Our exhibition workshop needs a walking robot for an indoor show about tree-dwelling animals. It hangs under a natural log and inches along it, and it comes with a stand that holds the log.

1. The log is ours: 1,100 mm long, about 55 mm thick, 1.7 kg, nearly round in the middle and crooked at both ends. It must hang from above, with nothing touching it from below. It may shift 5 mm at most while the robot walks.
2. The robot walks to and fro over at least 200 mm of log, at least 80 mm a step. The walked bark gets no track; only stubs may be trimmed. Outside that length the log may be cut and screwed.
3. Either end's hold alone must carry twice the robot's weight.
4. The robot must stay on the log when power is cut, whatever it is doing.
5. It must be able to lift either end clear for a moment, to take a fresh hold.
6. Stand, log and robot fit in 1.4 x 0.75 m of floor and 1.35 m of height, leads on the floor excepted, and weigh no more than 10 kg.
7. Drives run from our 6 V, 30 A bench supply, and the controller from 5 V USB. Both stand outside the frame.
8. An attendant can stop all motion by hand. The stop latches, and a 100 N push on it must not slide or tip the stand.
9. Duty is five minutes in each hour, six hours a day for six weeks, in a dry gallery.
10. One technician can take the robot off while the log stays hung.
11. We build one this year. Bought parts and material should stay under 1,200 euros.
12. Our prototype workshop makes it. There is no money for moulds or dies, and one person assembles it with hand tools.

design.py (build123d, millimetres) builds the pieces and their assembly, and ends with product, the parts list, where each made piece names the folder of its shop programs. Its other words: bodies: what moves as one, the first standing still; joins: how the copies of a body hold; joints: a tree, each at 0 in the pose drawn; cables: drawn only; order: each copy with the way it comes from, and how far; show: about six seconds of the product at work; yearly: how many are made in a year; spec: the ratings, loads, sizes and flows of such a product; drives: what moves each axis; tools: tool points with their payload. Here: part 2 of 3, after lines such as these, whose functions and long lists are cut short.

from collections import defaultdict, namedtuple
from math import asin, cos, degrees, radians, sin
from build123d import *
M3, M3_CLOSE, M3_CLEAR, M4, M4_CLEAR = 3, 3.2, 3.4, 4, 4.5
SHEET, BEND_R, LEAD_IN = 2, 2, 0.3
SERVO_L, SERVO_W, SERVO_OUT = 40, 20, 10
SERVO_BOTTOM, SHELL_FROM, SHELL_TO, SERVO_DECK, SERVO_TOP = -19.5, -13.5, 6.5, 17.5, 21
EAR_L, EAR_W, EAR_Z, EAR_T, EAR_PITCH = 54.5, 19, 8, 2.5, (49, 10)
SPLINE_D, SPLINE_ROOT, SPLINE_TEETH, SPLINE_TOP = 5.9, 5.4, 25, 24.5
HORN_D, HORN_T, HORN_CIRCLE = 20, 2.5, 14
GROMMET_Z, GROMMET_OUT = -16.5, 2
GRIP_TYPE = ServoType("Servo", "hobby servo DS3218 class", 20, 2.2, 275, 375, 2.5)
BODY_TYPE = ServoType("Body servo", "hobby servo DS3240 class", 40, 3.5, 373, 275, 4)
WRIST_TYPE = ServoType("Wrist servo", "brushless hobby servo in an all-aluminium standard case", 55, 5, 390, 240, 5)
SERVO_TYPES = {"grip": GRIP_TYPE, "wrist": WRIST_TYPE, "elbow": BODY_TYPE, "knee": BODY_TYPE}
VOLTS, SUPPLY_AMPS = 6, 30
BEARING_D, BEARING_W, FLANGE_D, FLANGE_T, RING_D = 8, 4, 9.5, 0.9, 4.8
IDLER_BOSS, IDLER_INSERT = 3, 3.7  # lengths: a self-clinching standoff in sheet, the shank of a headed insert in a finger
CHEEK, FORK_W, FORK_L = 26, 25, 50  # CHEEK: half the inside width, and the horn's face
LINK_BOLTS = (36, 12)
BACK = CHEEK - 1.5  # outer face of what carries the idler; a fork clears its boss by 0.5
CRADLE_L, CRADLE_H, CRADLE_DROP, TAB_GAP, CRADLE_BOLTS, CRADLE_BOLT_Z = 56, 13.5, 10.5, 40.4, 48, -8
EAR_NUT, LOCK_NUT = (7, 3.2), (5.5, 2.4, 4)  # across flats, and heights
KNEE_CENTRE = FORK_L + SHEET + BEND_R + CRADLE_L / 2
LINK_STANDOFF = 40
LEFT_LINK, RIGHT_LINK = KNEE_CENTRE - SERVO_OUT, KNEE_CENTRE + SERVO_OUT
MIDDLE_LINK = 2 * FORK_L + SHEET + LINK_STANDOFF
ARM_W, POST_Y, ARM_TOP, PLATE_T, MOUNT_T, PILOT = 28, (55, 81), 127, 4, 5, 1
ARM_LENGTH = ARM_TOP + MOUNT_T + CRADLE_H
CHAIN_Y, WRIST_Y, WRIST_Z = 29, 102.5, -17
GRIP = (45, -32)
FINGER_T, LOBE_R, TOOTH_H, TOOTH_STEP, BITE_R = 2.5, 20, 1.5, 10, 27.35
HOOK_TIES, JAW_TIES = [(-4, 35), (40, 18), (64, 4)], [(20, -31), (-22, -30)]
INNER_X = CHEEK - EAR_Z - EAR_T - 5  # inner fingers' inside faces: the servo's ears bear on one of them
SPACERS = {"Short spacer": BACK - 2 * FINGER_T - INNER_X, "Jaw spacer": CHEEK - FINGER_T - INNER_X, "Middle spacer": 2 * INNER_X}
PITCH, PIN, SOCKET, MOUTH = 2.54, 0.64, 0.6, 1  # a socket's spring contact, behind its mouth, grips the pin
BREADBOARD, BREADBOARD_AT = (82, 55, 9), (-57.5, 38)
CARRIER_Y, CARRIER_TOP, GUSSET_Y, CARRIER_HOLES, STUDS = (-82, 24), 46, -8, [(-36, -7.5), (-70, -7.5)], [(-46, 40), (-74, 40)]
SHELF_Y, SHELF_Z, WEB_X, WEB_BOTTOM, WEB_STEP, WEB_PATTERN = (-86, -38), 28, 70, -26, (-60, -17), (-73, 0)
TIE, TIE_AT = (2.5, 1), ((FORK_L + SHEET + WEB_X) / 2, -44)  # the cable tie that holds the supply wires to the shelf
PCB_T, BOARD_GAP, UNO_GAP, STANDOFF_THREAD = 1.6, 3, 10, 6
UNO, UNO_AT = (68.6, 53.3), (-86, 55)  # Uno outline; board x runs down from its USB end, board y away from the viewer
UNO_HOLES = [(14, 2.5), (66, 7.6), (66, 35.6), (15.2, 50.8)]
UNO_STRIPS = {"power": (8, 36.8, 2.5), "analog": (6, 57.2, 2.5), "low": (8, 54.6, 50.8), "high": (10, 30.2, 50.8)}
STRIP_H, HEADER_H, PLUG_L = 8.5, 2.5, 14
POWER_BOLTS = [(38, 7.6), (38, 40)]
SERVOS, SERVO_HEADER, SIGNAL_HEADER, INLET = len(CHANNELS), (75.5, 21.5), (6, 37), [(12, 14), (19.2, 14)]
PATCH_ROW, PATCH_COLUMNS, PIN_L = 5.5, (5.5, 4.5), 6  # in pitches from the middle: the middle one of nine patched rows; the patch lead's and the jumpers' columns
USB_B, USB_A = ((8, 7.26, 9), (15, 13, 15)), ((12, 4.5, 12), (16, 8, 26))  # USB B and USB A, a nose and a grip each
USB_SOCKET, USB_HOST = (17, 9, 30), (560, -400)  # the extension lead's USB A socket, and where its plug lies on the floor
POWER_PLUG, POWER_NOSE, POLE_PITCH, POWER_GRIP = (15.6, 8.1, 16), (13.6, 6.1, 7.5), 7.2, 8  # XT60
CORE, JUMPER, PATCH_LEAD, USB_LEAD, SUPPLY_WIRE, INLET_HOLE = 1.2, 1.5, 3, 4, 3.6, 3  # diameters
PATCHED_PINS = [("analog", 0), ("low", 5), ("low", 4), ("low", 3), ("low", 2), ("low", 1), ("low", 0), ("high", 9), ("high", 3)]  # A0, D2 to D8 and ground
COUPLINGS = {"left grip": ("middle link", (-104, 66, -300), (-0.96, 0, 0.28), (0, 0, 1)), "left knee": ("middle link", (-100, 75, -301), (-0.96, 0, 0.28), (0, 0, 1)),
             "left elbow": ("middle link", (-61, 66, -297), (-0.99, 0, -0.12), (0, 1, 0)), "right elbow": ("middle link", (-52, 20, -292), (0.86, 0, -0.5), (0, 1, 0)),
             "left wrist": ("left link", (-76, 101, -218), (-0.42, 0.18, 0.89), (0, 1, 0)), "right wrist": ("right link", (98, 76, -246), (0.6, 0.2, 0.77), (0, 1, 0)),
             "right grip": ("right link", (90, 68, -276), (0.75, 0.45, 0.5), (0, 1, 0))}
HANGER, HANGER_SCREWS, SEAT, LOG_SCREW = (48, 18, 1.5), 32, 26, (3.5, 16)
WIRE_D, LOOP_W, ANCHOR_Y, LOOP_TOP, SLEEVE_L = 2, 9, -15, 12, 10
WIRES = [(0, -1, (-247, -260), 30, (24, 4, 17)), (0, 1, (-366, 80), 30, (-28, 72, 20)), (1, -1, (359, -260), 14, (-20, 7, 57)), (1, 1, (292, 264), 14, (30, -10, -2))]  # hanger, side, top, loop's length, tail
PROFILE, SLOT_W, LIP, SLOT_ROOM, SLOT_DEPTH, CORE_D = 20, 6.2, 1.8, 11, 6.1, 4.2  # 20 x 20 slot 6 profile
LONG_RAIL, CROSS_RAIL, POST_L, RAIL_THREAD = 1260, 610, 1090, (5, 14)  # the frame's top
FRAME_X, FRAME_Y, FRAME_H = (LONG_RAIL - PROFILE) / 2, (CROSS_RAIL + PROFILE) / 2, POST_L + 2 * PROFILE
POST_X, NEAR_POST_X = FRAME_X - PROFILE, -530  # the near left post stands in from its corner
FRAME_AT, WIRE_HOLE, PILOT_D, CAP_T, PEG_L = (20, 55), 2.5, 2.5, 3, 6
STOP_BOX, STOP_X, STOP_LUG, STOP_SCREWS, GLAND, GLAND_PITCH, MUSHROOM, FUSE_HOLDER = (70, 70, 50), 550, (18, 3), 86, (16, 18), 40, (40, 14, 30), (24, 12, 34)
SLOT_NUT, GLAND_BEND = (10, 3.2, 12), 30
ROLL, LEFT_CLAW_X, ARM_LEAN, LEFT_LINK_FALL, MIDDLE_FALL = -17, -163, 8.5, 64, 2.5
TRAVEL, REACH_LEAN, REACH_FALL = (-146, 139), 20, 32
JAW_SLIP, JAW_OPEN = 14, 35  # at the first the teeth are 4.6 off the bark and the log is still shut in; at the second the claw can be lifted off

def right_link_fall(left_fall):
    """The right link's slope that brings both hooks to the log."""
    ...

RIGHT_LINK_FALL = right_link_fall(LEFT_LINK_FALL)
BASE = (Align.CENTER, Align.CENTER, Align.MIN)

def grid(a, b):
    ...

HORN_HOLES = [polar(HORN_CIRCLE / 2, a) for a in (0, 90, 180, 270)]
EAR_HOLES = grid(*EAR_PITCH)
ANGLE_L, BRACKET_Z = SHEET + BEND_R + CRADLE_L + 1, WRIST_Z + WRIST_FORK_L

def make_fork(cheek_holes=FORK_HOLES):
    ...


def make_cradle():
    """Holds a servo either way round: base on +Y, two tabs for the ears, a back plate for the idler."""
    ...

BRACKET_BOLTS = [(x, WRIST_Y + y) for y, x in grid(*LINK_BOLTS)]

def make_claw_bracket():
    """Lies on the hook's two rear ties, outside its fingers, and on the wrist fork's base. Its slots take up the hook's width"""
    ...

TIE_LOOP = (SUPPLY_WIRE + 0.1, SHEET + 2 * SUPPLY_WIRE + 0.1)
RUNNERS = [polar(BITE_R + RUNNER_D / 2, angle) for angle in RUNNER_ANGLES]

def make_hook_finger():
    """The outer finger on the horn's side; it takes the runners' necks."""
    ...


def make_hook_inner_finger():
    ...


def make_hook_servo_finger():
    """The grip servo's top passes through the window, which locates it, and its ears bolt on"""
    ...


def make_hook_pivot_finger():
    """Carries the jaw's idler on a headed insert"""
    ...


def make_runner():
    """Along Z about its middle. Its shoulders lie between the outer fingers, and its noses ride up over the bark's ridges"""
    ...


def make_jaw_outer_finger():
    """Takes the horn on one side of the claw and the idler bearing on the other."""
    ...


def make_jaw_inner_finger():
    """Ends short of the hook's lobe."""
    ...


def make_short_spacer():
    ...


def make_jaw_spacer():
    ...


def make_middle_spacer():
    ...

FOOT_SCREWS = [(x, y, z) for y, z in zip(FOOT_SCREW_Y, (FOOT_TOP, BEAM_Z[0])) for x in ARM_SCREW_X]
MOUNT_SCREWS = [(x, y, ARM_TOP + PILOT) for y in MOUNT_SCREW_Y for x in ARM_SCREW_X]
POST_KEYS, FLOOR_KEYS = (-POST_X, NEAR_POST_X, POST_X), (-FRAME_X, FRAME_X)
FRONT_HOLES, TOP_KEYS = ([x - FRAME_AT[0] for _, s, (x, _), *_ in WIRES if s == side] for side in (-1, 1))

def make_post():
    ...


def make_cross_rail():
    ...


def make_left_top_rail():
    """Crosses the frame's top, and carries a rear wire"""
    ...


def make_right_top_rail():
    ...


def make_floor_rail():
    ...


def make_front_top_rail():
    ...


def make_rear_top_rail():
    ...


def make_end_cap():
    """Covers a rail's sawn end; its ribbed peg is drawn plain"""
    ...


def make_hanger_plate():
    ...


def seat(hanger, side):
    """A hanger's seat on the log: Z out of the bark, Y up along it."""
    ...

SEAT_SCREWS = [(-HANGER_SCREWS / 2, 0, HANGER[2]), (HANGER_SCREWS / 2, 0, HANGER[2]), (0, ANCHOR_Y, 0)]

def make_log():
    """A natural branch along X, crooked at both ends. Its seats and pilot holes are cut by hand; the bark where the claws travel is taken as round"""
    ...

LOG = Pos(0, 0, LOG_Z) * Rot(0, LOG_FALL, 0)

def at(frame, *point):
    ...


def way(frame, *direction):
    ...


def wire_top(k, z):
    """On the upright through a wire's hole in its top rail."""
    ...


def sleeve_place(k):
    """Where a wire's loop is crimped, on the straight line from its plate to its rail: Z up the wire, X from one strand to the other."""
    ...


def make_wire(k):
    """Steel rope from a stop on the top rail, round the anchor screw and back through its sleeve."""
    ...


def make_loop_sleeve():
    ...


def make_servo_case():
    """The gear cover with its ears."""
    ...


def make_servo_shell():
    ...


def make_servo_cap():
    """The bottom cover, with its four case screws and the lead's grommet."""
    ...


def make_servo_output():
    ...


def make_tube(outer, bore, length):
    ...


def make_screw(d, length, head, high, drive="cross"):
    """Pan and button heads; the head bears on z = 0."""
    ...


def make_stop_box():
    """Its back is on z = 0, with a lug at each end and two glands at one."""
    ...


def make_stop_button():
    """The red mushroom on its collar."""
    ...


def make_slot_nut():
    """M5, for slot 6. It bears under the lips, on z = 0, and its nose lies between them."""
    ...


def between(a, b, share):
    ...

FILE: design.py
def make_block(length, width, high, mouth=None):
    """A chip, a plug's body, or a socket that opens toward -X."""
    with BuildPart() as block:
        Box(length, width, high, align=BASE)
        if mouth:
            with Locations((-length / 2, 0, high / 2)):
                Box(*mouth, align=(Align.MIN, Align.CENTER, Align.CENTER), mode=Mode.SUBTRACT)
    return block.part


# ---------------------------------------------------------------- where everything goes
places, body_of, grommets, joins, joints, drives = defaultdict(list), {}, {}, [], [], []
ROBOT = LOG * Rot(ROLL, 0, 0)
FLIP = Rot(180, 0, 0)


def put(piece, body, place):
    """Records a copy, and gives its name."""
    places[piece].append(place)
    name = f"{piece}-{len(places[piece])}"
    body_of[name] = body
    return name


def place_of(name):
    piece, _, number = name.rpartition("-")
    return places[piece][int(number) - 1]


def frame(parent, origin, x, z):
    return parent * Plane(origin, x, z).location


def step(names, parent, direction, travel):
    """Copies, or a group, come in from a direction given in the parent's frame."""
    return {"put": [names] if isinstance(names, str) else list(names), "from": [round(v, 5) for v in way(parent, *direction)], "travel": travel}


def lift(names, travel=15):
    """Fasteners come in along their own Z."""
    names = [names] if isinstance(names, str) else names
    return [step(n, place_of(n), (0, 0, 1), travel) for n in names]


def group(name, steps):
    return {"group": name, "steps": steps}


def bolts(body, screw, nut, seats, grip, open_side=None):
    """Screws on their seats with nuts on the far side: the steps that fit them. In a corner, the nut is first brought in from the open side."""
    screws = [put(screw, body, s) for s in seats]
    nuts = [put(nut, body, s * Pos(0, 0, -grip) * FLIP) for s in seats]
    if open_side is None:
        return lift(screws) + lift(nuts, 6)
    deepest_first = sorted(zip(screws, nuts), key=lambda pair: place_of(pair[1]).position.dot(open_side))
    return [s for screw, nut in deepest_first for s in [step(nut, Location(), open_side, 30)] + lift(screw)]


def pressed(piece, body, place, into, travel=6):
    name = put(piece, body, place)
    joins.append([name, into, "press"])
    return lift(name, travel)


def servo_type(joint):
    return SERVO_TYPES[joint.split()[1]]


def servo(name, body, turned, axis, x, over, under, open_side=None):
    """A servo at axis, its case toward +X there, and its output and horn on the turned body with their holes along x.

    Its ear bolts also take what lies over or under the ears.
    """
    kind = servo_type(name)
    stall = round(kind.kg_cm * 0.0981, 1)
    case = [put(f"{kind.piece} {part}", body, axis) for part in ("case", "shell", "cap")]
    output = put(f"{kind.piece} output", turned, x)
    grommets[name] = (body, frame(axis, (SERVO_OUT - SERVO_L / 2 - GROMMET_OUT, 0, GROMMET_Z), (0, 1, 0), (-1, 0, 0)))
    drives.append({"joint": name, "by": [case[0], output], "rated": round(stall / 3, 1), "peak": stall, "speed": kind.speed, "brake": False})
    seats = [axis * Pos(SERVO_OUT + a, b, EAR_Z + EAR_T + over) for a, b in EAR_HOLES]
    ears = bolts(body, "Ear screw", "Ear nut", seats, over + EAR_T + under, open_side)
    return case + [output], ears, put("Horn", turned, x)


def horn_screws(body, x, thick, holes=HORN_HOLES):
    return lift([put("Screw M3x5", body, x * Pos(a, b, CHEEK + thick)) for a, b in holes] + [put("Screw M3x6", body, x * Pos(0, 0, CHEEK))], 10)


def idler(body, turned, x, proud=IDLER_BOSS - SHEET):
    """The bearing opposite a horn goes through its cheek onto the boss, which stands proud, and one screw clamps its inner ring there."""
    top = x * FLIP * Pos(0, 0, BACK + proud + BEARING_W)
    rings = [put("Idler outer ring", turned, top * FLIP), put("Idler inner ring", body, top * FLIP)]
    return [step(rings, top, (0, 0, 1), 8)] + lift(put("Screw M3x8", body, top))


def standing(piece, body, place, sheet):
    """A self-clinching standoff, pressed through its sheet from behind."""
    name = put(piece, body, place)
    joins.append([name, sheet, "press"])
    return [step(name, place, (0, 0, -1), 8)]


def cradled(name, piece, body, turned, cradle, end, x_of, plate):
    """A cradle bolted to a plate, with its servo's output at one end. Gives the steps that build it, and those that close the joint once its fork is over it.

    The ear bolts stay slack until then, so that the fork, whose two sides are drilled in line, sets the output on the idler's axis. They are tightened last, past the cheek's edge.
    """
    axis = cradle * Pos(end * SERVO_OUT, 0, 0) * Rot(0, 0, 90 + 90 * end)
    x = Plane(axis.position, x_of, way(axis, 0, 0, 1)).location
    held = put(piece, body, cradle)
    steps = [{"put": [held]}] + standing("Idler boss", body, axis * FLIP * Pos(0, 0, BACK - SHEET), held)
    seats = [frame(cradle, (s * CRADLE_BOLTS / 2, CRADLE_H + plate, CRADLE_BOLT_Z), (1, 0, 0), (0, 1, 0)) for s in (-1, 1)]
    unit, ears, horn = servo(name, body, turned, axis, x, 0, SHEET, way(cradle, 0, -1, 0))
    steps = [group(f"{name} cradle", steps), step(f"@{name} cradle", cradle, (0, -1, 0), 30)]
    steps += bolts(body, "Screw M3x10" if plate > SHEET else "Screw M3x8", "Nut M3", seats, plate + SHEET)
    return steps + [step(unit, cradle, (0, -1, 0), 30)] + ears + lift(horn, 8), idler(body, turned, x) + horn_screws(turned, x, SHEET)


def hinge(name, on, moves, point, axis, low, high):
    joints.append({"name": name, "type": "hinge", "on": on, "moves": moves, "at": list(point), "axis": list(axis), "range": [round(low), round(high)]})


# The chain's frames: a link has its X along it, an arm its Z, and each has its Y along the pitch joints' axes
LEFT_CLAW = ROBOT * Pos(LEFT_CLAW_X, 0, 0)
LEFT_ARM = LEFT_CLAW * Pos(0, CHAIN_Y, WRIST_Z) * Rot(0, -ARM_LEAN, 0) * Pos(0, 0, -ARM_LENGTH)
LEFT = LEFT_ARM * Rot(0, ARM_LEAN + LEFT_LINK_FALL, 0)
MIDDLE = LEFT * Pos(LEFT_LINK, 0, 0) * Rot(0, MIDDLE_FALL - LEFT_LINK_FALL, 0)
RIGHT = MIDDLE * Pos(MIDDLE_LINK, 0, 0) * Rot(0, -MIDDLE_FALL - RIGHT_LINK_FALL, 0) * Pos(RIGHT_LINK, 0, 0) * Rot(0, 180, 0)
RIGHT_ARM = RIGHT * Rot(0, RIGHT_LINK_FALL + ARM_LEAN - 180, 0)
RIGHT_CLAW = RIGHT_ARM * Pos(0, 0, ARM_LENGTH) * Rot(0, -ARM_LEAN, 0) * Pos(0, -CHAIN_Y, -WRIST_Z)
ACROSS, ALONG = way(ROBOT, 0, 1, 0), way(ROBOT, 1, 0, 0)


def build_arm(side, arm, link, claw, inward, elbow_cradle):
    """The white arm with its elbow and wrist servos, and the fork on the wrist."""
    body, centre = f"{side} arm", arm * Pos(inward * SERVO_OUT, 0, 0)
    post, foot, mount = (put(p, body, centre) for p in ("Arm", "Arm foot", "Claw mount"))
    steps = [{"put": [post]}]
    for p in FOOT_SCREWS:
        steps += pressed("Insert", body, centre * Pos(*p) * FLIP, post, 10)
    for p in MOUNT_SCREWS:
        steps += pressed("Insert", body, centre * Pos(*p), post, 10)
    steps += [step(foot, centre, (0, 0, -1), 20), step(mount, centre, (0, 0, 1), 10)]
    steps += lift([put("Countersunk screw", body, centre * Pos(x, y, z - PLATE_T) * FLIP) for x, y, z in FOOT_SCREWS], 25)
    steps += lift([put("Countersunk screw", body, centre * Pos(x, y, ARM_TOP + MOUNT_T)) for x, y, _ in MOUNT_SCREWS])
    elbow, close_elbow = cradled(f"{side} elbow", elbow_cradle, body, f"{side} link", frame(centre, (0, 0, 0), (-1, 0, 0), (0, 1, 0)), inward, way(link, 1, 0, 0), PLATE_T)
    wrist_cradle = frame(centre, (0, WRIST_Y - CHAIN_Y, ARM_LENGTH), (-1, 0, 0), (0, -1, 0))
    wrist, close_wrist = cradled(f"{side} wrist", "Black cradle", body, f"{side} claw", wrist_cradle, inward, way(claw, 1, 0, 0), MOUNT_T)
    fork = put("Wrist fork", f"{side} claw", claw * Pos(0, WRIST_Y, WRIST_Z) * Rot(0, -90, 0))
    nuts = [s for x, y in BRACKET_BOLTS for s in pressed("Clinch nut", f"{side} claw", claw * Pos(x, y, BRACKET_Z - SHEET) * FLIP, fork)]
    steps += elbow + wrist + [group(f"{side} wrist fork", [{"put": [fork]}] + nuts), step(f"@{side} wrist fork", claw, (0, 0, 1), 40)] + close_wrist
    return steps, close_elbow


def finger(piece, body, claw, x):
    return put(piece, body, frame(claw, (x, 0, 0), (0, 1, 0), (1, 0, 0)))


def tied(body, claw, ties, nut, layers):
    """A stack of fingers and spacers on long screws, built from the screws' heads toward the nuts. Each tie: its piece, half its grip, and where it lies."""
    screws = [put(screw, body, frame(claw, (-half, *point), (0, 1, 0), (-1, 0, 0))) for screw, half, point in ties]
    nuts = [put(nut, body, frame(claw, (half, *point), (0, 1, 0), (1, 0, 0))) for _, half, point in ties]
    return layers[0] + lift(screws, 65) + [s for layer in layers[1:] for s in layer] + lift(nuts, 8)


def build_claw(side, claw):
    """The steps that put the hook on the wrist's fork, and those that put the jaw on the hook."""
    body, jaw = f"{side} claw", f"{side} jaw"
    axis = frame(claw, (0, *GRIP), (0, 0, 1), (-1, 0, 0))

    def spacers(piece, owner, ties, x):
        return [step([put(piece, owner, frame(claw, (x, y, z), (0, 1, 0), (1, 0, 0))) for y, z in ties], claw, (1, 0, 0), 60)]

    def slid(name):
        return [step(name, claw, (1, 0, 0), 60)]

    def taped(piece, owner, fingers, direction):
        tape = finger(piece, owner, claw, -INNER_X - FINGER_T)
        joins.extend([tape, f, "glue"] for f in fingers)
        return [step(tape, claw, direction, 20)]

    unit, ears, horn = servo(f"{side} grip", body, jaw, axis, axis, FINGER_T, 0)
    pivot = finger("Hook pivot finger", body, claw, BACK - FINGER_T)
    pivot_steps = [{"put": [pivot]}] + pressed("Headed insert", body, axis * Pos(0, 0, FINGER_T - BACK), pivot)
    inner = [finger("Hook servo finger", body, claw, -INNER_X - FINGER_T), finger("Hook inner finger", body, claw, INNER_X)]
    drive = [{"put": [inner[0]]}, step(unit, claw, (1, 0, 0), 20)] + ears + lift(horn, 8)
    ties = [("Hook tie", BACK, HOOK_TIES[0])] + [("Bracket tie", BACK + SHEET, point) for point in HOOK_TIES[1:]]
    hook = tied(body, claw, ties, "Lock nut", [
        [{"put": [put("Mirrored claw bracket", body, claw)]}, step(finger("Hook finger", body, claw, -BACK), claw, (0, -1, 0), 60)],
        spacers("Short spacer", body, HOOK_TIES, FINGER_T - BACK), spacers("Runner", body, RUNNERS, 0),
        [group(f"{side} grip drive", drive)] + slid(f"@{side} grip drive"), spacers("Middle spacer", body, HOOK_TIES, -INNER_X),
        slid(inner[1]), spacers("Short spacer", body, HOOK_TIES, INNER_X + FINGER_T),
        [group(f"{side} pivot finger", pivot_steps)] + slid(f"@{side} pivot finger"), slid(put("Claw bracket", body, claw))]) + taped("Hook tape", body, inner, (0, 0, 1))

    first, last = finger("Jaw outer finger", jaw, claw, -CHEEK - FINGER_T), finger("Jaw outer finger", jaw, claw, CHEEK)
    inner = [finger("Jaw inner finger", jaw, claw, x) for x in (-INNER_X - FINGER_T, INNER_X)]
    stack = tied(jaw, claw, [("Jaw tie", CHEEK + FINGER_T, point) for point in JAW_TIES], "Nut M3", [
        [{"put": [first]}], spacers("Jaw spacer", jaw, JAW_TIES, -CHEEK), slid(inner[0]),
        spacers("Middle spacer", jaw, JAW_TIES, -INNER_X), slid(inner[1]),
        spacers("Jaw spacer", jaw, JAW_TIES, INNER_X + FINGER_T), slid(last)])
    stack += taped("Jaw tape", jaw, inner, (0, -0.6, -0.8))
    close = [group(jaw, stack), step(f"@{jaw}", claw, (0, -0.6, -0.8), 70)] + idler(body, jaw, axis, IDLER_INSERT - FINGER_T) + horn_screws(jaw, axis, FINGER_T, HORN_HOLES[::2])
    hinge(f"{side} grip", body, jaw, axis.position, ALONG, -10, 50)
    return [group(body, hook), step(f"@{body}", claw, (0, 0, 1), 90)] + lift([put("Screw M3x6", body, claw * Pos(x, y, BRACKET_Z + SHEET)) for x, y in BRACKET_BOLTS]), close


def build_link(side, link, fork_piece, up):
    """A fork for the elbow, an angle on its base, and the knee's servo in line with it."""
    body = f"{side} link"
    fork = put(fork_piece, body, link)
    angle = put("Knee angle", body, link * Pos(FORK_L, 0, 0) * Rot(90 - 90 * up, 0, 0))
    seats = [frame(link, (FORK_L - SHEET, y, z), (0, 1, 0), (-1, 0, 0)) for y, z in grid(*LINK_BOLTS)]
    knee, close_knee = cradled(f"{side} knee", "Black cradle", body, "middle link", frame(link, (KNEE_CENTRE, 0, 0), (up, 0, 0), (0, -1, 0)), -1, way(MIDDLE, up, 0, 0), SHEET)
    steps = [{"put": [angle]}] + [s for seat in seats for s in pressed("Clinch nut", body, seat * Pos(0, 0, -2 * SHEET) * FLIP, angle)]
    steps += knee + [step(fork, link, (-1, 0, 0), 10)]
    return steps + lift([put("Screw M3x6", body, seat) for seat in seats]), close_knee


BOARD = frame(MIDDLE, (WEB_X + BOARD_GAP, *UNO_AT), (0, 0, -1), (1, 0, 0))
CONTROLLER = BOARD * Pos(0, 0, PCB_T + UNO_GAP)
PATCH = frame(MIDDLE, (FORK_L, *BREADBOARD_AT), (0, 0, 1), (-1, 0, 0))
USB_AT, JACK_AT, CHIP_AT = (1.6, 38.1), (4.8, 8.6), (46.4, 16.5)


def build_middle():
    """Two forks back to back on standoffs, with the electronics on the near side."""
    body = "middle link"
    black, silver = put("Middle fork", body, MIDDLE), put("Silver fork", body, MIDDLE * Pos(MIDDLE_LINK, 0, 0) * Rot(0, 180, 0))
    plate = frame(MIDDLE, (FORK_L, 0, 0), (0, 1, 0), (1, 0, 0))
    carrier = put("Carrier plate", body, plate)
    studs = [put("Stud", body, plate * Pos(y, z)) for y, z in STUDS]
    joins.extend([s, carrier, "press"] for s in studs)
    posts = [plate * Pos(y, z, SHEET) for y, z in grid(*LINK_BOLTS)]
    steps = [{"put": [carrier]}, step(studs, plate, (0, 0, -1), 10), step(black, MIDDLE, (-1, 0, 0), 10)]
    steps += [step([put("Link standoff", body, p) for p in posts], plate, (0, 0, 1), 10)] + lift([put("Screw M3x10", body, p * Pos(0, 0, -2 * SHEET) * FLIP) for p in posts])
    steps += [step(silver, MIDDLE, (1, 0, 0), 10)] + lift([put("Screw M3x8", body, p * Pos(0, 0, LINK_STANDOFF + SHEET)) for p in posts])

    bracket, board = put("Board bracket", body, MIDDLE), put("Power board", body, BOARD)
    upper, lower = UNO_HOLES[::3], UNO_HOLES[1:3]
    shelf = [{"put": [bracket]}] + [s for x, y in lower + POWER_BOLTS for s in standing("Clinch standoff", body, BOARD * Pos(x, y, -BOARD_GAP - SHEET), bracket)]
    steps += [group("board bracket", shelf), step("@board bracket", MIDDLE, (1, 0, 0), 80)] + lift([put("Nut M3", body, plate * Pos(y, z, 2 * SHEET)) for y, z in STUDS], 6)
    headers = [put("Servo header", body, BOARD * Pos(*SERVO_HEADER, PCB_T)), put("Signal header", body, BOARD * Pos(*SIGNAL_HEADER, PCB_T))]
    joins.extend([h, board, "solder"] for h in headers)
    pack = [{"put": [board]}] + lift(headers) + lift([put("Board standoff", body, BOARD * Pos(x, y, PCB_T)) for x, y in upper])
    pack += lift([put("Screw M3x6", body, BOARD * Pos(x, y) * FLIP) for x, y in upper])
    steps += [group("power board", pack), step("@power board", BOARD, (0, 0, 1), 60)]
    steps += lift([put("Screw M3x6", body, BOARD * Pos(x, y, PCB_T)) for x, y in POWER_BOLTS] + [put("Stacking standoff", body, BOARD * Pos(x, y, PCB_T)) for x, y in lower], 8)
    top = CONTROLLER * Pos(0, 0, PCB_T)
    uno = [put("Controller", body, CONTROLLER), put("Controller USB socket", body, top * Pos(*USB_AT)), put("Controller jack", body, top * Pos(*JACK_AT)), put("Controller chip", body, top * Pos(*CHIP_AT))]
    uno += [put(f"Controller strip {n}", body, top * Pos(x, y)) for n, x, y in UNO_STRIPS.values()]
    joins.extend([part, uno[0], "solder"] for part in uno[1:])
    steps += [step(uno, BOARD, (0, 0, 1), 10)] + lift([put("Screw M3x6", body, top * Pos(x, y)) for x, y in UNO_HOLES[:3]])  # the fourth hole has no room for a head
    breadboard = put("Breadboard", body, PATCH)
    joins.append([breadboard, carrier, "glue"])
    return steps + lift(breadboard)


STOP = frame(Pos(*FRAME_AT), (STOP_X, -FRAME_Y, FRAME_H), (0, 1, 0), (0, 0, 1))


def build_stand():
    """Two rectangles with four posts between them. Gives the steps that build it, and those that hang the log on its four wires."""
    body, world = "stand", Pos(*FRAME_AT)
    low, high = PROFILE / 2, FRAME_H - PROFILE / 2

    def long_rail(piece, side, z):
        return put(piece, body, frame(world, (0, side * FRAME_Y, z), (0, 0, 1), (1, 0, 0)))

    def strut(piece, length, x, y, z, along):
        """With its two screws started, it slides in from the rails' nearer end."""
        place = frame(world, (x, y, z), Vector(1, 0, 0).cross(Vector(along)), along)
        name = put(piece, body, place)
        screws = [put("Frame screw", body, place * turn * Pos(0, 0, length / 2 + LIP)) for turn in (Location(), FLIP)]
        return [group(name, [{"put": [name]}] + lift(screws)), step(f"@{name}", world, (x / abs(x), 0, 0), FRAME_X - abs(x) + 2 * PROFILE)]

    floor, top = [long_rail("Floor rail", s, low) for s in (-1, 1)], [long_rail("Front top rail", -1, high), long_rail("Rear top rail", 1, high)]
    steps = [{"put": floor}]
    for x, side in ((NEAR_POST_X, -1), (-POST_X, 1), (POST_X, -1), (POST_X, 1)):
        steps += strut("Post", POST_L, x, side * FRAME_Y, FRAME_H / 2, (0, 0, 1))
    lugs = [STOP * Pos(0, s * STOP_SCREWS / 2) for s in (-1, 1)]
    station = [{"put": [put("Stop box", body, STOP), put("Stop button", body, STOP * Pos(0, 0, STOP_BOX[2]))]}] + lift([put("Box screw", body, lug * Pos(0, 0, STOP_LUG[1])) for lug in lugs])
    station += [step([put("Slot nut", body, lug * Pos(0, 0, -LIP)) for lug in lugs], STOP, (0, 0, -1), 8)]
    steps += [step(top, world, (1, 0, 0), LONG_RAIL)]
    for floor_x, top_x, piece in zip(FLOOR_KEYS, TOP_KEYS, ("Left top rail", "Right top rail")):
        steps += strut("Cross rail", CROSS_RAIL, floor_x, 0, low, (0, 1, 0)) + strut(piece, CROSS_RAIL, top_x, 0, high, (0, 1, 0))
    steps += [group("stop station", station), step("@stop station", world, (1, 0, 0), FRAME_X - STOP_X + STOP_SCREWS)]
    for rail in floor + top:
        for turn in (Location(), FLIP):
            steps += pressed("End cap", body, place_of(rail) * turn * Pos(0, 0, LONG_RAIL / 2), rail, 10)
    hanging = []
    for k, (hanger, side, *_) in enumerate(WIRES):
        plate, rail = LOG * seat(hanger, side), top[0] if side < 0 else ("Left top rail-1", "Right top rail-1")[hanger]
        wire, sleeve = put(f"Hanger wire {k + 1}", body, Location()), put("Loop sleeve", body, sleeve_place(k))
        stop = put("Stop sleeve", body, Pos(wire_top(k, FRAME_H - SLOT_DEPTH)))
        screws = [put("Log screw", body, plate * Pos(*p)) for p in SEAT_SCREWS]
        joins.extend([[sleeve, wire, "crimp"], [stop, wire, "crimp"], [wire, screws[2], "linked"], [stop, rail, "rests"]])
        hanging += lift(sleeve) + [{"put": [wire], "in_place": "threaded"}] + lift(stop) + lift(put("Hanger plate", body, plate)) + lift(screws, 20)
    return steps, hanging


stand, hanging = build_stand()
left_arm, left_elbow = build_arm("left", LEFT_ARM, LEFT, LEFT_CLAW, 1, "Black cradle")
right_arm, right_elbow = build_arm("right", RIGHT_ARM, RIGHT, RIGHT_CLAW, -1, "Silver cradle")
(left_claw, left_jaw), (right_claw, right_jaw) = build_claw("left", LEFT_CLAW), build_claw("right", RIGHT_CLAW)
left_link, left_knee = build_link("left", LEFT, "Black fork", 1)
right_link, right_knee = build_link("right", RIGHT, "Silver fork", -1)
robot = build_middle() + [group("left link", left_link), step("@left link", MIDDLE, (-1, 0, 0), 60)] + left_knee
robot += [group("right link", right_link), step("@right link", MIDDLE, (1, 0, 0), 80)] + right_knee
robot += [group("left arm", left_arm + left_claw), step("@left arm", LEFT_ARM, (0, 0, 1), 60)] + left_elbow
robot += [group("right arm", right_arm + right_claw), step("@right arm", RIGHT_ARM, (0, 0, 1), 60)] + right_elbow

# ---------------------------------------------------------------- wiring
MID = "middle link"


def plugged(piece, place, into, body=MID, steps=robot):
    """A plug pushed onto its header or socket: its body, and the place where its lead leaves."""
    steps.extend(pressed(piece, body, place, into, 10))
    return body, place * Pos(0, 0, PLUG_L)


def hung(piece, body, place, steps=robot):
    """A plug that hangs on its lead."""
    name = put(piece, body, place)
    steps.extend(lift(name, 5))
    return name, place


def dangling(piece, body, point, toward, flat):
    """A plug that hangs under the robot; its lead leaves it along toward."""
    return hung(piece, body, Plane(at(ROBOT, *point), way(ROBOT, *toward).cross(way(ROBOT, *flat)), way(ROBOT, *toward)).location)


def coupling(body, point, toward, flat):
    """A servo's plug on the pins of an extension lead: where each of the two leads leaves."""
    name, place = dangling("Servo plug", body, point, toward, flat)
    return (body, place * Pos(0, 0, PLUG_L)), plugged("Extension plug", place * FLIP, name, body)


def strip_socket(name, index):
    ways, x, y = UNO_STRIPS[name]
    copy = f"Controller strip {ways}-{2 if name == 'low' else 1}"
    return plugged("Jumper plug", CONTROLLER * Pos(x + (index - (ways - 1) / 2) * PITCH, y, PCB_T + STRIP_H), copy)


def patch_place(row, column):
    return PATCH * Pos((PATCH_ROW + row) * PITCH, PATCH_COLUMNS[column] * PITCH, BREADBOARD[2])


def on_shelf(along, up):
    """On the robot, a point of the supply wires' way over the shelf, measured from the lower one at their tie."""
    return tuple(at(ROBOT.inverse() * MIDDLE, TIE_AT[0], TIE_AT[1] + along, SHELF_Z + SUPPLY_WIRE / 2 + 0.05 + up))


def on_stand(*points):
    """Points of the stand, in the robot's frame."""
    return [tuple(at(ROBOT.inverse(), *point)) for point in points]


channels = [plugged("Servo plug", place_of("Servo header-1") * Pos(0, (k - (SERVOS - 1) / 2) * PITCH, HEADER_H), "Servo header-1") for k in range(SERVOS)]
patch_end = plugged("Patch plug", patch_place(0, 0), "Breadboard-1")
signal_end = plugged("Signal plug", frame(place_of("Signal header-1"), (-1.5 * PITCH, 0, PITCH / 2), (0, 1, 0), (-1, 0, 0)), "Signal header-1")
rows = [plugged("Jumper plug", patch_place(k - SERVOS / 2, 1), "Breadboard-1") for k in range(SERVOS + 1)]

pins = [strip_socket(*pin) for pin in PATCHED_PINS]
usb = frame(place_of("Controller USB socket-1"), (-8, 0, 5.5), (0, 1, 0), (-1, 0, 0))
plugged("USB B plug", usb, "Controller USB socket-1")
usb_start = MID, frame(usb, (USB_B[1][0] / 2, 0, 9), (0, 0, 1), (1, 0, 0))
lead_end, extension = {}, {}
for name, lie in COUPLINGS.items():
    lead_end[name], extension[name] = coupling(*lie)
spare = "left arm", dangling("Servo plug", "left arm", (-202, 180, -264), (0.07, 0, 1), (1, 1, 0))[1] * Pos(0, 0, PLUG_L)
usb_plug, usb_place = dangling("USB A plug", MID, (43, 90, -422), (-0.78, 0, 0.62), (0, 1, 0))
usb_end = MID, usb_place * Pos(0, 0, USB_A[1][2])
supply_plug, supply = hung("Power plug", MID, frame(MIDDLE, (TIE_AT[0], TIE_AT[1] + 42, SHELF_Z + SUPPLY_WIRE), (0, 0, 1), (0, -1, 0)))
# The supply wires are soldered in before the power board is screwed on, and tied last; cables have no step
tie = put("Cable tie", MID, frame(MIDDLE, (*TIE_AT, SHELF_Z - SHEET + TIE_LOOP[1] / 2), (1, 0, 0), (0, -1, 0)))
joins.append([tie, "Board bracket-1", "tie"])
robot.append({"put": [tie], "in_place": "tied"})
grommets["left knee"] = "left link", grommets["left knee"][1] * Rot(-35, 0, 0)  # this lead turns aside at once, clear of the knee angle
inlet = [(MID, BOARD * Pos(*p) * FLIP) for p in INLET]
plugged("Power socket", supply * FLIP, supply_plug, steps=hanging)
# Under the stop box hang the fuse and the plug for the bench supply
glands = [frame(STOP, (s * GLAND_PITCH / 2, -STOP_BOX[1] / 2 - GLAND[1], STOP_BOX[2] / 2), (1, 0, 0), (0, -1, 0)) for s in (1, -1)]
drops = [frame(gland, (0, -GLAND_BEND, GLAND_BEND), (1, 0, 0), (0, -1, 0)) for gland in glands]  # where the wires have turned down
fuse = hung("Fuse holder", "stand", drops[1] * Pos(-FUSE_HOLDER[0] / 2, 0, 40), stand)[1]
feed = hung("Power plug", "stand", drops[1] * Pos(0, 0, 130) * FLIP, stand)[1]
# An extension lead takes the USB lead on over the floor, to a charger or computer outside the frame
usb_on = MID, plugged("USB A socket", usb_place * FLIP, usb_plug, steps=hanging)[1] * Pos(0, 0, USB_SOCKET[2] - PLUG_L)
usb_host = "stand", hung("USB A plug", "stand", frame(Location(), (*USB_HOST, USB_A[1][1] / 2), (-1, 0, 0), (0, 1, 0)), stand)[1] * Pos(0, 0, USB_A[1][2])


def poles(body, place, height, pitch=POLE_PITCH):
    """Where the ground wire and the 6 V wire leave a plug or gland."""
    return [(body, place * Pos(s * pitch / 2, 0, height)) for s in (1, -1)]


robot_poles, socket_poles, feed_poles = poles(MID, supply, POWER_PLUG[2]), poles(MID, supply * FLIP, POWER_GRIP), poles("stand", feed, POWER_PLUG[2])
box_out, box_in = (poles("stand", gland, 0, SUPPLY_WIRE) for gland in glands)
drop_out, drop_in = ([place.position for _, place in poles("stand", drop, 0, SUPPLY_WIRE)] for drop in drops)

# The robot is built and wired on the bench. There the log is laid into its hooks and the jaws go on round it; the two are then hung together
lay_in = {"put": [put("Log", "stand", LOG)], "path": [list(way(ROBOT, 0, -16, -25)), list(way(ROBOT, 0, -70, -10))]}
order = stand + [group("robot on its log", robot + [lay_in] + left_jaw + right_jaw), step("@robot on its log", LOG, (1, 0, 0), 1200)] + hanging


def course(start, end, route):
    """From one plug or grommet to another, through points on the robot that go with the links named: the link, point and heading at each."""
    stations = [(start[0], start[1].position)] + [(body, at(ROBOT, *p)) for body, points in route.items() for p in points] + [(end[0], end[1].position)]
    chords = [b - a for (_, a), (_, b) in zip(stations, stations[1:])]
    turns = [(a.normalized() * b.length + b.normalized() * a.length).normalized() for a, b in zip(chords, chords[1:])]
    return [(*station, heading) for station, heading in zip(stations, [way(start[1], 0, 0, 1), *turns, way(end[1], 0, 0, -1)])]


def cable(d, finish, stations):
    return {"d": d, "finish": finish, "through": [[body, list(point), list(heading)] for body, point, heading in stations]}


def lead(d, finish, start, end, route):
    return [cable(d, finish, course(start, end, route))]


def ribbon(finishes, start, end, route):
    """Pulse, 6 V and ground side by side. They twist evenly from end to end, and spread at a plug."""
    stations, sides = course(start, end, route), [way(start[1], 1, 0, 0)]
    for (_, _, a), (_, _, b) in zip(stations, stations[1:]):
        sides.append(sides[-1] - (a + b) * sides[-1].dot(b) / (1 + a.dot(b)))
    twist = sides[-1].get_signed_angle(way(end[1], 1, 0, 0), stations[-1][2]) / (len(stations) - 1)
    pitches = [CORE if start in grommets.values() else PITCH] + [CORE] * (len(stations) - 2) + [PITCH]
    sides = [side.rotate(Axis((0, 0, 0), stations[k][2]), k * twist) * pitches[k] for k, side in enumerate(sides)]
    return [cable(CORE, finish, [(body, point + side * (k - 1), heading) for (body, point, heading), side in zip(stations, sides)]) for k, finish in enumerate(finishes)]


ORANGE, DARK, PALE, RED = "#e07c1e plastic", "#25262a plastic", "white plastic", "red plastic"
SERVO_CORES = (ORANGE, "#c9491c plastic", "#3d2519 plastic")
cables = [
    *lead(USB_LEAD, "#1f3f9e plastic", usb_start, usb_end,
         {MID: [(-12, 30, -175), (-12, 68, -215), (-55, 90, -261), (-57, 91, -277), (-48, 89, -304), (-50, 91, -333), (-23, 91, -358)]}),  # USB
    *lead(USB_LEAD, "#1f3f9e plastic", usb_on, usb_host,
         {"stand": on_stand((85, -62, 110), (75, -80, 25), (30, -100, 3), (-20, -110, 3), (-310, -125, 3), (-360, -160, 3), (-310, -195, 3), (-250, -200, 3),
                            (340, -200, 3), (420, -205, 4), (490, -260, 25), (540, -325, 4))}),  # USB, extension lead
    *lead(SUPPLY_WIRE, DARK, feed_poles[0], box_in[0], {"stand": on_stand(drop_in[0])}),  # ground, from the inlet to the stop box
    *lead(SUPPLY_WIRE, RED, feed_poles[1], ("stand", fuse * Pos(0, 0, FUSE_HOLDER[2])), {}),  # 6 V, from the inlet to the fuse
    *lead(SUPPLY_WIRE, RED, ("stand", fuse * FLIP), box_in[1], {"stand": on_stand(drop_in[1])}),  # 6 V, from the fuse to the stop box
    *lead(SUPPLY_WIRE, DARK, socket_poles[0], box_out[0],
         {MID: [(-47, 62, -203), (-46, 86, -228), (-51, 94, -261), (-53, 96, -277), (-44, 94, -304), (-46, 96, -333), (-19, 96, -358), (45, 100, -420)],
          "stand": on_stand((70, -25, 110), (140, -40, 2), (330, -60, 2), (450, -170, 2), (560, -226, 42), (640, -236, 250), drop_out[0] - (0, 0, 60), drop_out[0])}),  # ground, behind the USB lead and over the floor
    *lead(SUPPLY_WIRE, RED, socket_poles[1], box_out[1],
         {MID: [(-47, 60, -209), (-44, 84, -232), (-48, 97, -261), (-50, 99, -277), (-41, 97, -304), (-43, 99, -333), (-16, 99, -358), (48, 103, -420)],
          "stand": on_stand((70, -30, 110), (140, -45, 2), (327, -64, 2), (447, -174, 2), (559, -231, 42), (640, -240, 250), drop_out[1] - (0, 0, 60), drop_out[1])}),  # 6 V, beside it
    *lead(SUPPLY_WIRE, DARK, inlet[0], robot_poles[0],
         {MID: [on_shelf(along, SUPPLY_WIRE + up) for along, up in ((-15, 5), (-2, 0), (2, 0))]}),  # ground, on the robot
    *lead(SUPPLY_WIRE, RED, inlet[1], robot_poles[1],
         {MID: [on_shelf(along, up) for along, up in ((-15, 3), (-2, 0), (2, 0))]}),  # 6 V, on the robot
    *lead(PATCH_LEAD, DARK, patch_end, signal_end,
         {MID: [(-97, -2, -171), (-84, 16, -157), (-55, 6, -146), (-36, -14, -146)]}),  # pulses and ground
    *ribbon(SERVO_CORES, grommets["left grip"], lead_end["left grip"],
         {"left claw": [(-163, 47, -61)], "left arm": [(-184, 41, -91), (-185, 48, -140)], "left link": [(-189, 56, -193), (-179, 60, -230)], MID: [(-148, 64, -265)]}),  # left grip
    *ribbon(SERVO_CORES, grommets["left elbow"], lead_end["left elbow"],
         {"left arm": [(-184, 16, -162), (-198, 27, -183)], "left link": [(-190, 40, -219)], MID: [(-161, 51, -257), (-118, 62, -291)]}),  # left elbow
    *ribbon(SERVO_CORES, grommets["left knee"], lead_end["left knee"],
         {"left link": [(-118, 55, -210), (-122, 66, -209), (-136, 70, -210), (-145, 39, -204), (-139, 26, -212), (-140, 28, -246)], MID: [(-138, 41, -296), (-150, 54, -319), (-162, 66, -321), (-163, 75, -305), (-142, 76, -294)]}),  # left knee
    *ribbon(SERVO_CORES, grommets["left wrist"], lead_end["left wrist"],
         {"left arm": [(-187, 128, -18), (-179, 146, -18), (-135, 138, -45), (-108, 115, -150)]}),  # left wrist; this branch runs behind the arm
    *ribbon(SERVO_CORES, grommets["left wrist"], spare,
         {"left arm": [(-194, 122, -24), (-207, 137, -47), (-202, 149, -88), (-185, 163, -140), (-175, 170, -176), (-189, 176, -215)]}),  # the free branch of that Y lead; both are drawn from the grommet
    *ribbon(SERVO_CORES, grommets["right knee"], channels[7],
         {"right link": [(14, 41, -256)], MID: [(8, 15, -268), (0, -18, -256)]}),  # right knee; its lead is shortened and crimped anew
    *ribbon(SERVO_CORES, grommets["right elbow"], lead_end["right elbow"],
         {"right arm": [(127, 15, -168), (127, 26, -184)], "right link": [(100, 35, -206), (74, 38, -258)], MID: [(49, 36, -292), (15, 28, -303)]}),  # right elbow
    *ribbon(SERVO_CORES, grommets["right wrist"], lead_end["right wrist"],
         {"right arm": [(142, 115, -24), (164, 97, -55), (148, 90, -96), (152, 82, -150)]}),  # right wrist
    *ribbon(SERVO_CORES, grommets["right grip"], lead_end["right grip"],
         {"right claw": [(125, 48, -75)], "right arm": [(131, 60, -120)], "right link": [(146, 74, -180), (170, 104, -228), (143, 98, -251)]}),  # right grip; the loop that the wrist draws on hangs behind the link
    *ribbon([PALE] * 3, extension["left grip"], channels[0],
         {MID: [(-43, 44, -313), (-6, 14, -311), (8, -18, -286), (0, -40, -262)]}),  # left grip, extension lead
    *ribbon([DARK] * 3, extension["left knee"], channels[1],
         {MID: [(-60, 69, -307), (-42, 56, -295), (-19, 24, -287), (5, -12, -295), (17, -31, -274), (5, -41, -254)]}),  # left knee, extension lead
    *ribbon(["#1d3a33 plastic"] * 3, extension["left wrist"], channels[2],
         {MID: [(-77, 92, -259), (-80, 80, -285), (-57, 71, -292), (-14, 58, -288), (2, 35, -287), (11, -4, -302), (15, -32, -293), (25, -43, -272), (16, -39, -254)]}),  # left wrist, extension lead
    *ribbon([DARK] * 3, extension["left elbow"], channels[3],
         {MID: [(-22, 49, -285), (-7, 3, -266), (5, -22, -268), (1, -36, -258)]}),  # left elbow, extension lead
    *ribbon([DARK] * 3, extension["right elbow"], channels[4],
         {MID: [(-84, 17, -270), (-84, 4, -256), (-59, -13, -263), (-27, -15, -264), (-5, -23, -267), (-3, -32, -258)]}),  # right elbow, extension lead
    *ribbon([DARK] * 3, extension["right wrist"], channels[5],
         {MID: [(50, 15, -268), (10, -26, -258)]}),  # right wrist, extension lead
    *ribbon([DARK] * 3, extension["right grip"], channels[6],
         {MID: [(54, 40, -299), (28, 4, -292), (20, -18, -258)]}),  # right grip, extension lead
    *lead(JUMPER, "#cfc95a plastic", rows[0], pins[0],
         {MID: [(-98, -25, -189), (-107, -46, -211), (-93, -62, -238), (-62, -65, -251), (-12, -57, -250), (7, -55, -235)]}),  # A0
    *lead(JUMPER, PALE, rows[1], pins[1],
         {MID: [(-102, -20, -185), (-113, -30, -202), (-89, -42, -228), (-50, -22, -250), (-21, -12, -259), (7, -9, -254), (9, -7, -240)]}),  # D2
    *lead(JUMPER, PALE, rows[2], pins[2],
         {MID: [(-104, -16, -185), (-123, -13, -232), (-103, -8, -277), (-67, -8, -268), (-35, -5, -255), (1, -3, -257), (12, -5, -239)]}),  # D3
    *lead(JUMPER, DARK, rows[3], pins[3],
         {MID: [(-93, -14, -181), (-98, -11, -213), (-99, -7, -246), (-58, -9, -265), (0, -12, -259), (14, -8, -238)]}),  # D4
    *lead(JUMPER, DARK, rows[4], pins[4],
         {MID: [(-96, -14, -177), (-94, -7, -217), (-92, -5, -246), (-50, -4, -264), (3, -4, -260), (17, -6, -237)]}),  # D5
    *lead(JUMPER, ORANGE, rows[5], pins[5],
         {MID: [(-91, -6, -173), (-91, 21, -178), (-78, 45, -154), (-50, 44, -138), (-35, 31, -152), (-9, 10, -188), (14, -3, -212)]}),  # D6
    *lead(JUMPER, DARK, rows[6], pins[6],
         {MID: [(-90, 1, -180), (-86, 29, -180), (-73, 50, -158), (-47, 49, -143), (-31, 36, -156), (-9, 16, -193), (12, -2, -212)]}),  # D7
    *lead(JUMPER, ORANGE, rows[7], pins[7],
         {MID: [(-90, -15, -161), (-72, 11, -162), (-50, 0, -168), (-47, -34, -173), (-51, -60, -180), (-32, -65, -192), (1, -45, -218), (14, -15, -216)]}),  # D8
    *lead(JUMPER, DARK, rows[8], pins[8],
         {MID: [(-89, -15, -159), (-71, 12, -158), (-30, 9, -177), (9, 2, -184), (10, -4, -197)]}),  # ground
]

# Every pitch joint turns 90 degrees each way from straight. The ranges are the servos' own: the log stops a jaw at 0, and a wrist short of its ends
LEFT_BEND, RIGHT_BEND = 90 - LEFT_LINK_FALL - ARM_LEAN, 90 - RIGHT_LINK_FALL - ARM_LEAN
for name, on, moves, link, bend in [
        ("left wrist", "left claw", "left arm", LEFT_ARM * Pos(0, WRIST_Y - CHAIN_Y - SERVO_TOP, ARM_LENGTH), ARM_LEAN), ("left elbow", "left arm", "left link", LEFT, LEFT_BEND),
        ("left knee", "left link", "middle link", MIDDLE, LEFT_LINK_FALL - MIDDLE_FALL),
        ("right knee", "middle link", "right link", RIGHT * Pos(RIGHT_LINK, 0, 0), RIGHT_LINK_FALL + MIDDLE_FALL),
        ("right elbow", "right link", "right arm", RIGHT_ARM, RIGHT_BEND), ("right wrist", "right arm", "right claw", RIGHT_ARM * Pos(0, WRIST_Y - CHAIN_Y - SERVO_TOP, ARM_LENGTH), ARM_LEAN)]:
    hinge(name, on, moves, link.position, ACROSS, bend - 90, bend + 90)
joints.insert(0, {"name": "travel", "type": "slide", "on": "stand", "moves": "left claw", "at": list(LEFT_CLAW.position), "axis": list(ALONG), "range": list(TRAVEL), "lifts_off": True, "after": {"left grip": JAW_OPEN, "right grip": JAW_OPEN}})

UNO_NAME, BEARING = "Arduino Uno R3 controller board, 5 V USB", "flanged ball bearing F693ZZ 3x8x4"
STOP_NAME = "emergency stop station, latching mushroom button, normally closed contact 32 A DC"
PATCHED = "with nylon locking patch"  # the joints reverse at every stride, and liquid thread lock cracks ABS


def thread(d, pitch, start, end, male=False):
    return {"male": male, "d": d, "pitch": pitch, "from": list(start), "to": list(end)}


def made(folder, material, finish, **more):
    return {"folder": folder, "material": material, "finish": finish, **more}


def bought(name, finish, material, grams, **more):
    return {"bought": name, "finish": finish, "material": material, "grams": grams, **more}


def servo_pieces(kind, covers, shaft, grams):
    """One type's four pieces. covers and shaft: a finish and a material each; grams: of gear cover, shell, bottom cover and output."""
    name = f"{kind.sold_as}, {kind.kg_cm} kg cm, {VOLTS} V {kind.amps} A, metal gears {kind.ratio}:1, potentiometer, 300 mm lead"
    case, shell, cap, output = grams
    return {f"{kind.piece} case": bought(name, *covers, case), f"{kind.piece} shell": bought(name, "#d23c1e paint", "aluminium", shell), f"{kind.piece} cap": bought(name, *covers, cap),
            f"{kind.piece} output": bought(name, *shaft, output, threads=[thread(M3, 0.5, (0, 0, SPLINE_TOP), (0, 0, SPLINE_TOP - 7))])}


def rail_threads(length):
    return [thread(RAIL_THREAD[0], 0.8, (0, 0, s * length / 2), (0, 0, s * (length / 2 - RAIL_THREAD[1]))) for s in (-1, 1)]


ALU, ROD, EXTRUSION = "aluminium 5052-H32", "acetal (POM)", "aluminium 6063-T6"
BLACK, SILVER, WHITE, FINGER = "#17191b anodised", "aluminium", "#f1efe9 plastic", "#14181c plastic"
pieces = {
    "Black fork": made("fork", ALU, BLACK), "Silver fork": made("fork", ALU, SILVER), "Middle fork": made("middle_fork", ALU, BLACK),
    "Black cradle": made("cradle", ALU, BLACK), "Silver cradle": made("cradle", ALU, SILVER), "Knee angle": made("knee_angle", ALU, BLACK),
    "Wrist fork": made("wrist_fork", ALU, BLACK), "Claw bracket": made("claw_bracket", ALU, BLACK), "Mirrored claw bracket": made("mirrored_claw_bracket", ALU, BLACK),
    "Carrier plate": made("carrier_plate", ALU, SILVER), "Board bracket": made("board_bracket", ALU, SILVER),
    **{name: made(name.lower().replace(" ", "_"), "ABS", FINGER) for name in ("Hook finger", "Hook inner finger", "Hook servo finger", "Hook pivot finger", "Jaw outer finger", "Jaw inner finger")},
    **{name: made(name.lower().replace(" ", "_"), ROD, FINGER) for name in (*SPACERS, "Runner")},
    "Arm": made("arm", "PETG", WHITE), "Arm foot": made("arm_foot", "PETG", WHITE), "Claw mount": made("claw_mount", "PETG", WHITE),
    "Power board": made("power_board", "FR4", "#7fae84 plastic"),
    "Post": made("post", EXTRUSION, SILVER, threads=rail_threads(POST_L)),
    **{name: made(name.lower().replace(" ", "_"), EXTRUSION, SILVER, threads=rail_threads(CROSS_RAIL)) for name in ("Cross rail", "Left top rail", "Right top rail")},
    **{name: made(name.lower().replace(" ", "_"), EXTRUSION, SILVER) for name in ("Floor rail", "Front top rail", "Rear top rail")},
    "End cap": bought("end cap 20 x 20 for slot 6 profile, ribbed peg", "#9a9da1 plastic", "PA6", 1.2),
    "Hanger plate": made("hanger_plate", "steel DC01", "zinc steel"),
    "Log": bought("natural log with bark, 55 x 1100, sawn ends", "#6a6250 paint", "cherry", 1650),
    **{f"Hanger wire {k + 1}": bought(f"steel wire rope 2 mm, cut length no. {k + 1}", "steel", "stainless steel 304", 9) for k in range(len(WIRES))},
    "Loop sleeve": bought("oval crimp sleeve for 2 mm rope", SILVER, "aluminium", 0.5), "Stop sleeve": bought("crimp stop for 2 mm rope", SILVER, "aluminium", 0.3),
    **servo_pieces(GRIP_TYPE, ("black plastic", "PA6-GF30"), ("brass", "brass"), (16, 34, 5, 5)),
    **servo_pieces(BODY_TYPE, ("black plastic", "PA6-GF30"), ("steel", "steel"), (16, 34, 5, 5)),
    **servo_pieces(WRIST_TYPE, (BLACK, "aluminium"), ("steel", "steel"), (29, 42, 8, 5)),
    "Horn": bought("servo disc horn 25T, 20 mm", SILVER, "aluminium", 2.2, threads=[thread(M3, 0.5, (x, y, CHEEK), (x, y, CHEEK - HORN_T)) for x, y in HORN_HOLES]),
    "Idler outer ring": bought(BEARING, "steel", "bearing steel 100Cr6", 0.6), "Idler inner ring": bought(BEARING, "steel", "bearing steel 100Cr6", 0.3),
    "Idler boss": {"bought": f"STANDOFF M3x{IDLER_BOSS}"}, "Clinch standoff": {"bought": f"STANDOFF M3x{SHEET + BOARD_GAP}"},
    "Headed insert": bought("headed knurled press-in insert M3, 4.7 long", "brass", "brass", 0.4, threads=[thread(M3, 0.5, (0, 0, 1), (0, 0, -IDLER_INSERT))]),
    "Link standoff": bought("hexagon standoff M3x40, female both ends", SILVER, "aluminium", 2.1, threads=[thread(M3, 0.5, (0, 0, 0), (0, 0, LINK_STANDOFF))]),  # tapped 8 deep at each end, but drawn through
    "Board standoff": bought("hexagon standoff M3x10, female both ends", SILVER, "aluminium", 0.45, threads=[thread(M3, 0.5, (0, 0, 0), (0, 0, UNO_GAP))]),
    "Stacking standoff": bought("hexagon standoff M3x10, male and female", SILVER, "aluminium", 0.55,
                                threads=[thread(M3, 0.5, (0, 0, UNO_GAP), (0, 0, UNO_GAP - STANDOFF_THREAD)), thread(M3, 0.5, (0, 0, 0), (0, 0, -STANDOFF_THREAD), True)]),
    "Servo header": bought("pin header 3x8, 2.54 mm, gold-plated phosphor bronze, 5 A a pin", "black plastic", "PA6", 1.5), "Signal header": bought("right-angle pin header 1x9, 2.54 mm", "black plastic", "PA6", 0.6),
    "Hook tape": bought("clear self-adhesive tape 26 x 70", "clear", "PVC", 0.4), "Jaw tape": bought("clear self-adhesive tape 26 x 72", "clear", "PVC", 0.4),
    "Breadboard": bought("solderless breadboard, 400 points, adhesive back", "#dfe1e2 plastic", "ABS", 38),
    "Controller": bought(UNO_NAME, "#1d5f94 plastic", "FR4", 13), "Controller USB socket": bought(UNO_NAME, "steel", "steel", 3.5),
    "Controller jack": bought(UNO_NAME, "black plastic", "PA6", 1.5), "Controller chip": bought(UNO_NAME, "black plastic", "PA6", 3),
    **{f"Controller strip {n}": bought(UNO_NAME, "black plastic", "PA6", 1) for n in (6, 8, 10)},
    "Servo plug": bought("heavy-duty servo plug, 3 gold-plated sockets, 2.54 mm, 5 A", "black plastic", "PA6", 0.4), "Extension plug": bought("heavy-duty servo extension plug, 3 gold-plated pins, 2.54 mm, 5 A", "black plastic", "PA6", 0.5),
    "Jumper plug": bought("jumper wire plug, 1 pin", "black plastic", "PA6", 0.15), "Patch plug": bought("crimp housing, 9 pins, 2.54 mm", "black plastic", "PA6", 1.3),
    "Signal plug": bought("crimp housing, 9 sockets, 2.54 mm", "black plastic", "PA6", 1.1),
    "Power plug": bought("XT60 power plug, 30 A", "black plastic", "PA6", 3.5), "Power socket": bought("XT60 power socket, 30 A", "black plastic", "PA6", 3.5),
    "Stop box": bought(STOP_NAME, "yellow plastic", "PC", 130), "Stop button": bought(STOP_NAME, "red plastic", "PC", 25),
    "Fuse holder": bought(f"in-line holder with a blade fuse {SUPPLY_AMPS} A", "black plastic", "PA6", 12),
    "Slot nut": bought("slot nut M5 for slot 6 profile", "zinc steel", "steel", 2.6, threads=[thread(RAIL_THREAD[0], 0.8, (0, 0, LIP - 0.6), (0, 0, -SLOT_NUT[1]))]),
    "Cable tie": bought("cable tie 2.5 x 100", "black plastic", "PA6", 0.1),
    "USB B plug": bought("USB B plug, right angle, moulded", "#2a55b8 plastic", "PVC", 6), "USB A plug": bought("USB A plug, moulded", "#2a55b8 plastic", "PVC", 6),
    "USB A socket": bought("USB A socket, moulded, of a 1.8 m extension lead", "#2a55b8 plastic", "PVC", 7),
    **{f"Screw M3x{length}": {"bought": f"ISO7045 M3x{length} {PATCHED}", "finish": "zinc steel"} for length in (5, 6, 8, 10)},
    "Ear screw": {"bought": f"ISO7380 M4x8 {PATCHED}", "finish": "zinc steel"},
    "Countersunk screw": {"bought": f"ISO10642 M3x10 {PATCHED}"}, "Frame screw": {"bought": "ISO7380 M5x12"}, "Box screw": {"bought": "ISO7380 M5x8"},
    "Hook tie": bought("DIN 7985 pan head screw M3x55", "zinc steel", "steel", 2.6, threads=[thread(M3, 0.5, (0, 0, 0), (0, 0, -55), True)]),
    **{name: bought(f"DIN 7985 pan head screw M3x60 {PATCHED}", "zinc steel", "steel", 2.8, threads=[thread(M3, 0.5, (0, 0, 0), (0, 0, -60), True)]) for name in ("Jaw tie", "Bracket tie")},
    "Log screw": bought("DIN 7996 round head wood screw 3.5x16", "zinc steel", "steel", 1.3, threads=[thread(LOG_SCREW[0], -1.6, (0, 0, -2), (0, 0, -LOG_SCREW[1]), True)]),
    "Ear nut": bought("square nut M4, 7 x 3.2", "zinc steel", "steel", 0.9, threads=[thread(M4, 0.7, (0, 0, 0), (0, 0, EAR_NUT[1]))]),
    "Nut M3": {"bought": "ISO4032 M3"}, "Lock nut": {"bought": "ISO10511 M3"}, "Clinch nut": {"bought": "CLINCH M3"}, "Stud": {"bought": "STUD M3x8"}, "Insert": {"bought": "INSERT M3x6"},
}


def stance(lean, fall):
    """The six pitch joints that hold both claws square to the log, and the span between the wrists."""
    rise = right_link_fall(fall)
    d_lean, d_fall, d_rise = lean - ARM_LEAN, fall - LEFT_LINK_FALL, rise - RIGHT_LINK_FALL
    angles = {"left wrist": -d_lean, "left elbow": d_lean + d_fall, "left knee": -d_fall, "right knee": -d_rise, "right elbow": d_rise + d_lean, "right wrist": -d_lean}
    span = 2 * ARM_LENGTH * sin(radians(lean)) + LEFT_LINK * cos(radians(fall)) + MIDDLE_LINK * cos(radians(MIDDLE_FALL)) + RIGHT_LINK * cos(radians(rise))
    return {joint: round(a, 3) for joint, a in angles.items()}, span


def stretched(share):
    return stance(*between((ARM_LEAN, LEFT_LINK_FALL), (REACH_LEAN, REACH_FALL), share))


def gait(steps=8):
    """Each claw takes a fresh hold, then comes one stride to the right and one back: one jaw eases and its hook slides on the bark while the other holds.

    Both hooks always bear, the sliding one with 5 to 8 N on its acetal runners. At a friction of 0.3 the knees, which work hardest, need 0.5 N m
    (root mean square) of their 1.3, and 0.8 for a moment; at 0.8 they need 1.15, and 2 of their 3.9 at stall.
    The robot creeps down the log by under 1 mm a cycle. Every twentieth cycle it therefore walks left until the left hook meets its hanger,
    slowly and with the holding jaw half eased, so that it slips there, and counts its strides from that place."""
    def grip(side, angle):
        return [{"move": {f"{side} grip": angle}, "seconds": 0.25}]

    def reach(shares):
        return [{"move": stretched(s)[0], "seconds": 1 / steps, "steady": True} for s in shares]

    def draw(shares):
        return [{"move": {**stretched(s)[0], "travel": round(stretched(1)[1] - stretched(s)[1], 2)}, "seconds": 1 / steps, "steady": True} for s in shares]

    shares = [k / steps for k in range(steps + 1)]
    hold = grip("right", JAW_OPEN) + grip("right", 0) + grip("left", JAW_OPEN) + grip("left", 0)
    out = grip("right", JAW_SLIP) + reach(shares[1:]) + grip("right", 0) + grip("left", JAW_SLIP) + draw(shares[-2::-1]) + grip("left", 0)
    return hold + out + grip("left", JAW_SLIP) + draw(shares[1:]) + grip("left", 0) + grip("right", JAW_SLIP) + reach(shares[-2::-1]) + grip("right", 0)


def copies(piece, shape):
    return [place * shape for place in places[piece]]


if __name__ == "__main__":
    fork, cradle = make_fork(), make_cradle()
    case, shell, cap, output = make_servo_case(), make_servo_shell(), make_servo_cap(), make_servo_output()
    assembly = Compound(children=[
        *copies("Post", make_post()),  # Post
        *copies("Floor rail", make_floor_rail()),  # Floor rail
        *copies("Cross rail", make_cross_rail()),  # Cross rail
        *copies("Left top rail", make_left_top_rail()),  # Left top rail
        *copies("Right top rail", make_right_top_rail()),  # Right top rail
        *copies("Front top rail", make_front_top_rail()),  # Front top rail
        *copies("Rear top rail", make_rear_top_rail()),  # Rear top rail
        *copies("End cap", make_end_cap()),  # End cap
        *copies("Frame screw", make_screw(5, 12, 9.5, 2.75, "socket")),  # Frame screw
        *copies("Stop box", make_stop_box()),  # Stop box
        *copies("Stop button", make_stop_button()),  # Stop button
        *copies("Box screw", make_screw(5, 8, 9.5, 2.75, "socket")),  # Box screw
        *copies("Slot nut", make_slot_nut()),  # Slot nut
        *copies("Fuse holder", make_block(*FUSE_HOLDER)),  # Fuse holder
        *copies("Log", make_log()),  # Log
        *copies("Hanger plate", make_hanger_plate()),  # Hanger plate
        *copies("Log screw", make_screw(*LOG_SCREW, 6.6, 2.9)),  # Log screw
        *copies("Hanger wire 1", make_wire(0)),  # Hanger wire 1
        *copies("Hanger wire 2", make_wire(1)),  # Hanger wire 2
        *copies("Hanger wire 3", make_wire(2)),  # Hanger wire 3
        *copies("Hanger wire 4", make_wire(3)),  # Hanger wire 4
        *copies("Loop sleeve", make_loop_sleeve()),  # Loop sleeve
        *copies("Stop sleeve", make_tube(5, WIRE_D, 6)),  # Stop sleeve
        *copies("Hook finger", make_hook_finger()),  # Hook finger
        *copies("Hook inner finger", make_hook_inner_finger()),  # Hook inner finger
        *copies("Hook servo finger", make_hook_servo_finger()),  # Hook servo finger
        *copies("Hook pivot finger", make_hook_pivot_finger()),  # Hook pivot finger
        *copies("Jaw outer finger", make_jaw_outer_finger()),  # Jaw outer finger
        *copies("Jaw inner finger", make_jaw_inner_finger()),  # Jaw inner finger
        *copies("Short spacer", make_short_spacer()),  # Short spacer
        *copies("Jaw spacer", make_jaw_spacer()),  # Jaw spacer
        *copies("Middle spacer", make_middle_spacer()),  # Middle spacer
        *copies("Runner", make_runner()),  # Runner
        *copies("Claw bracket", make_claw_bracket()),  # Claw bracket
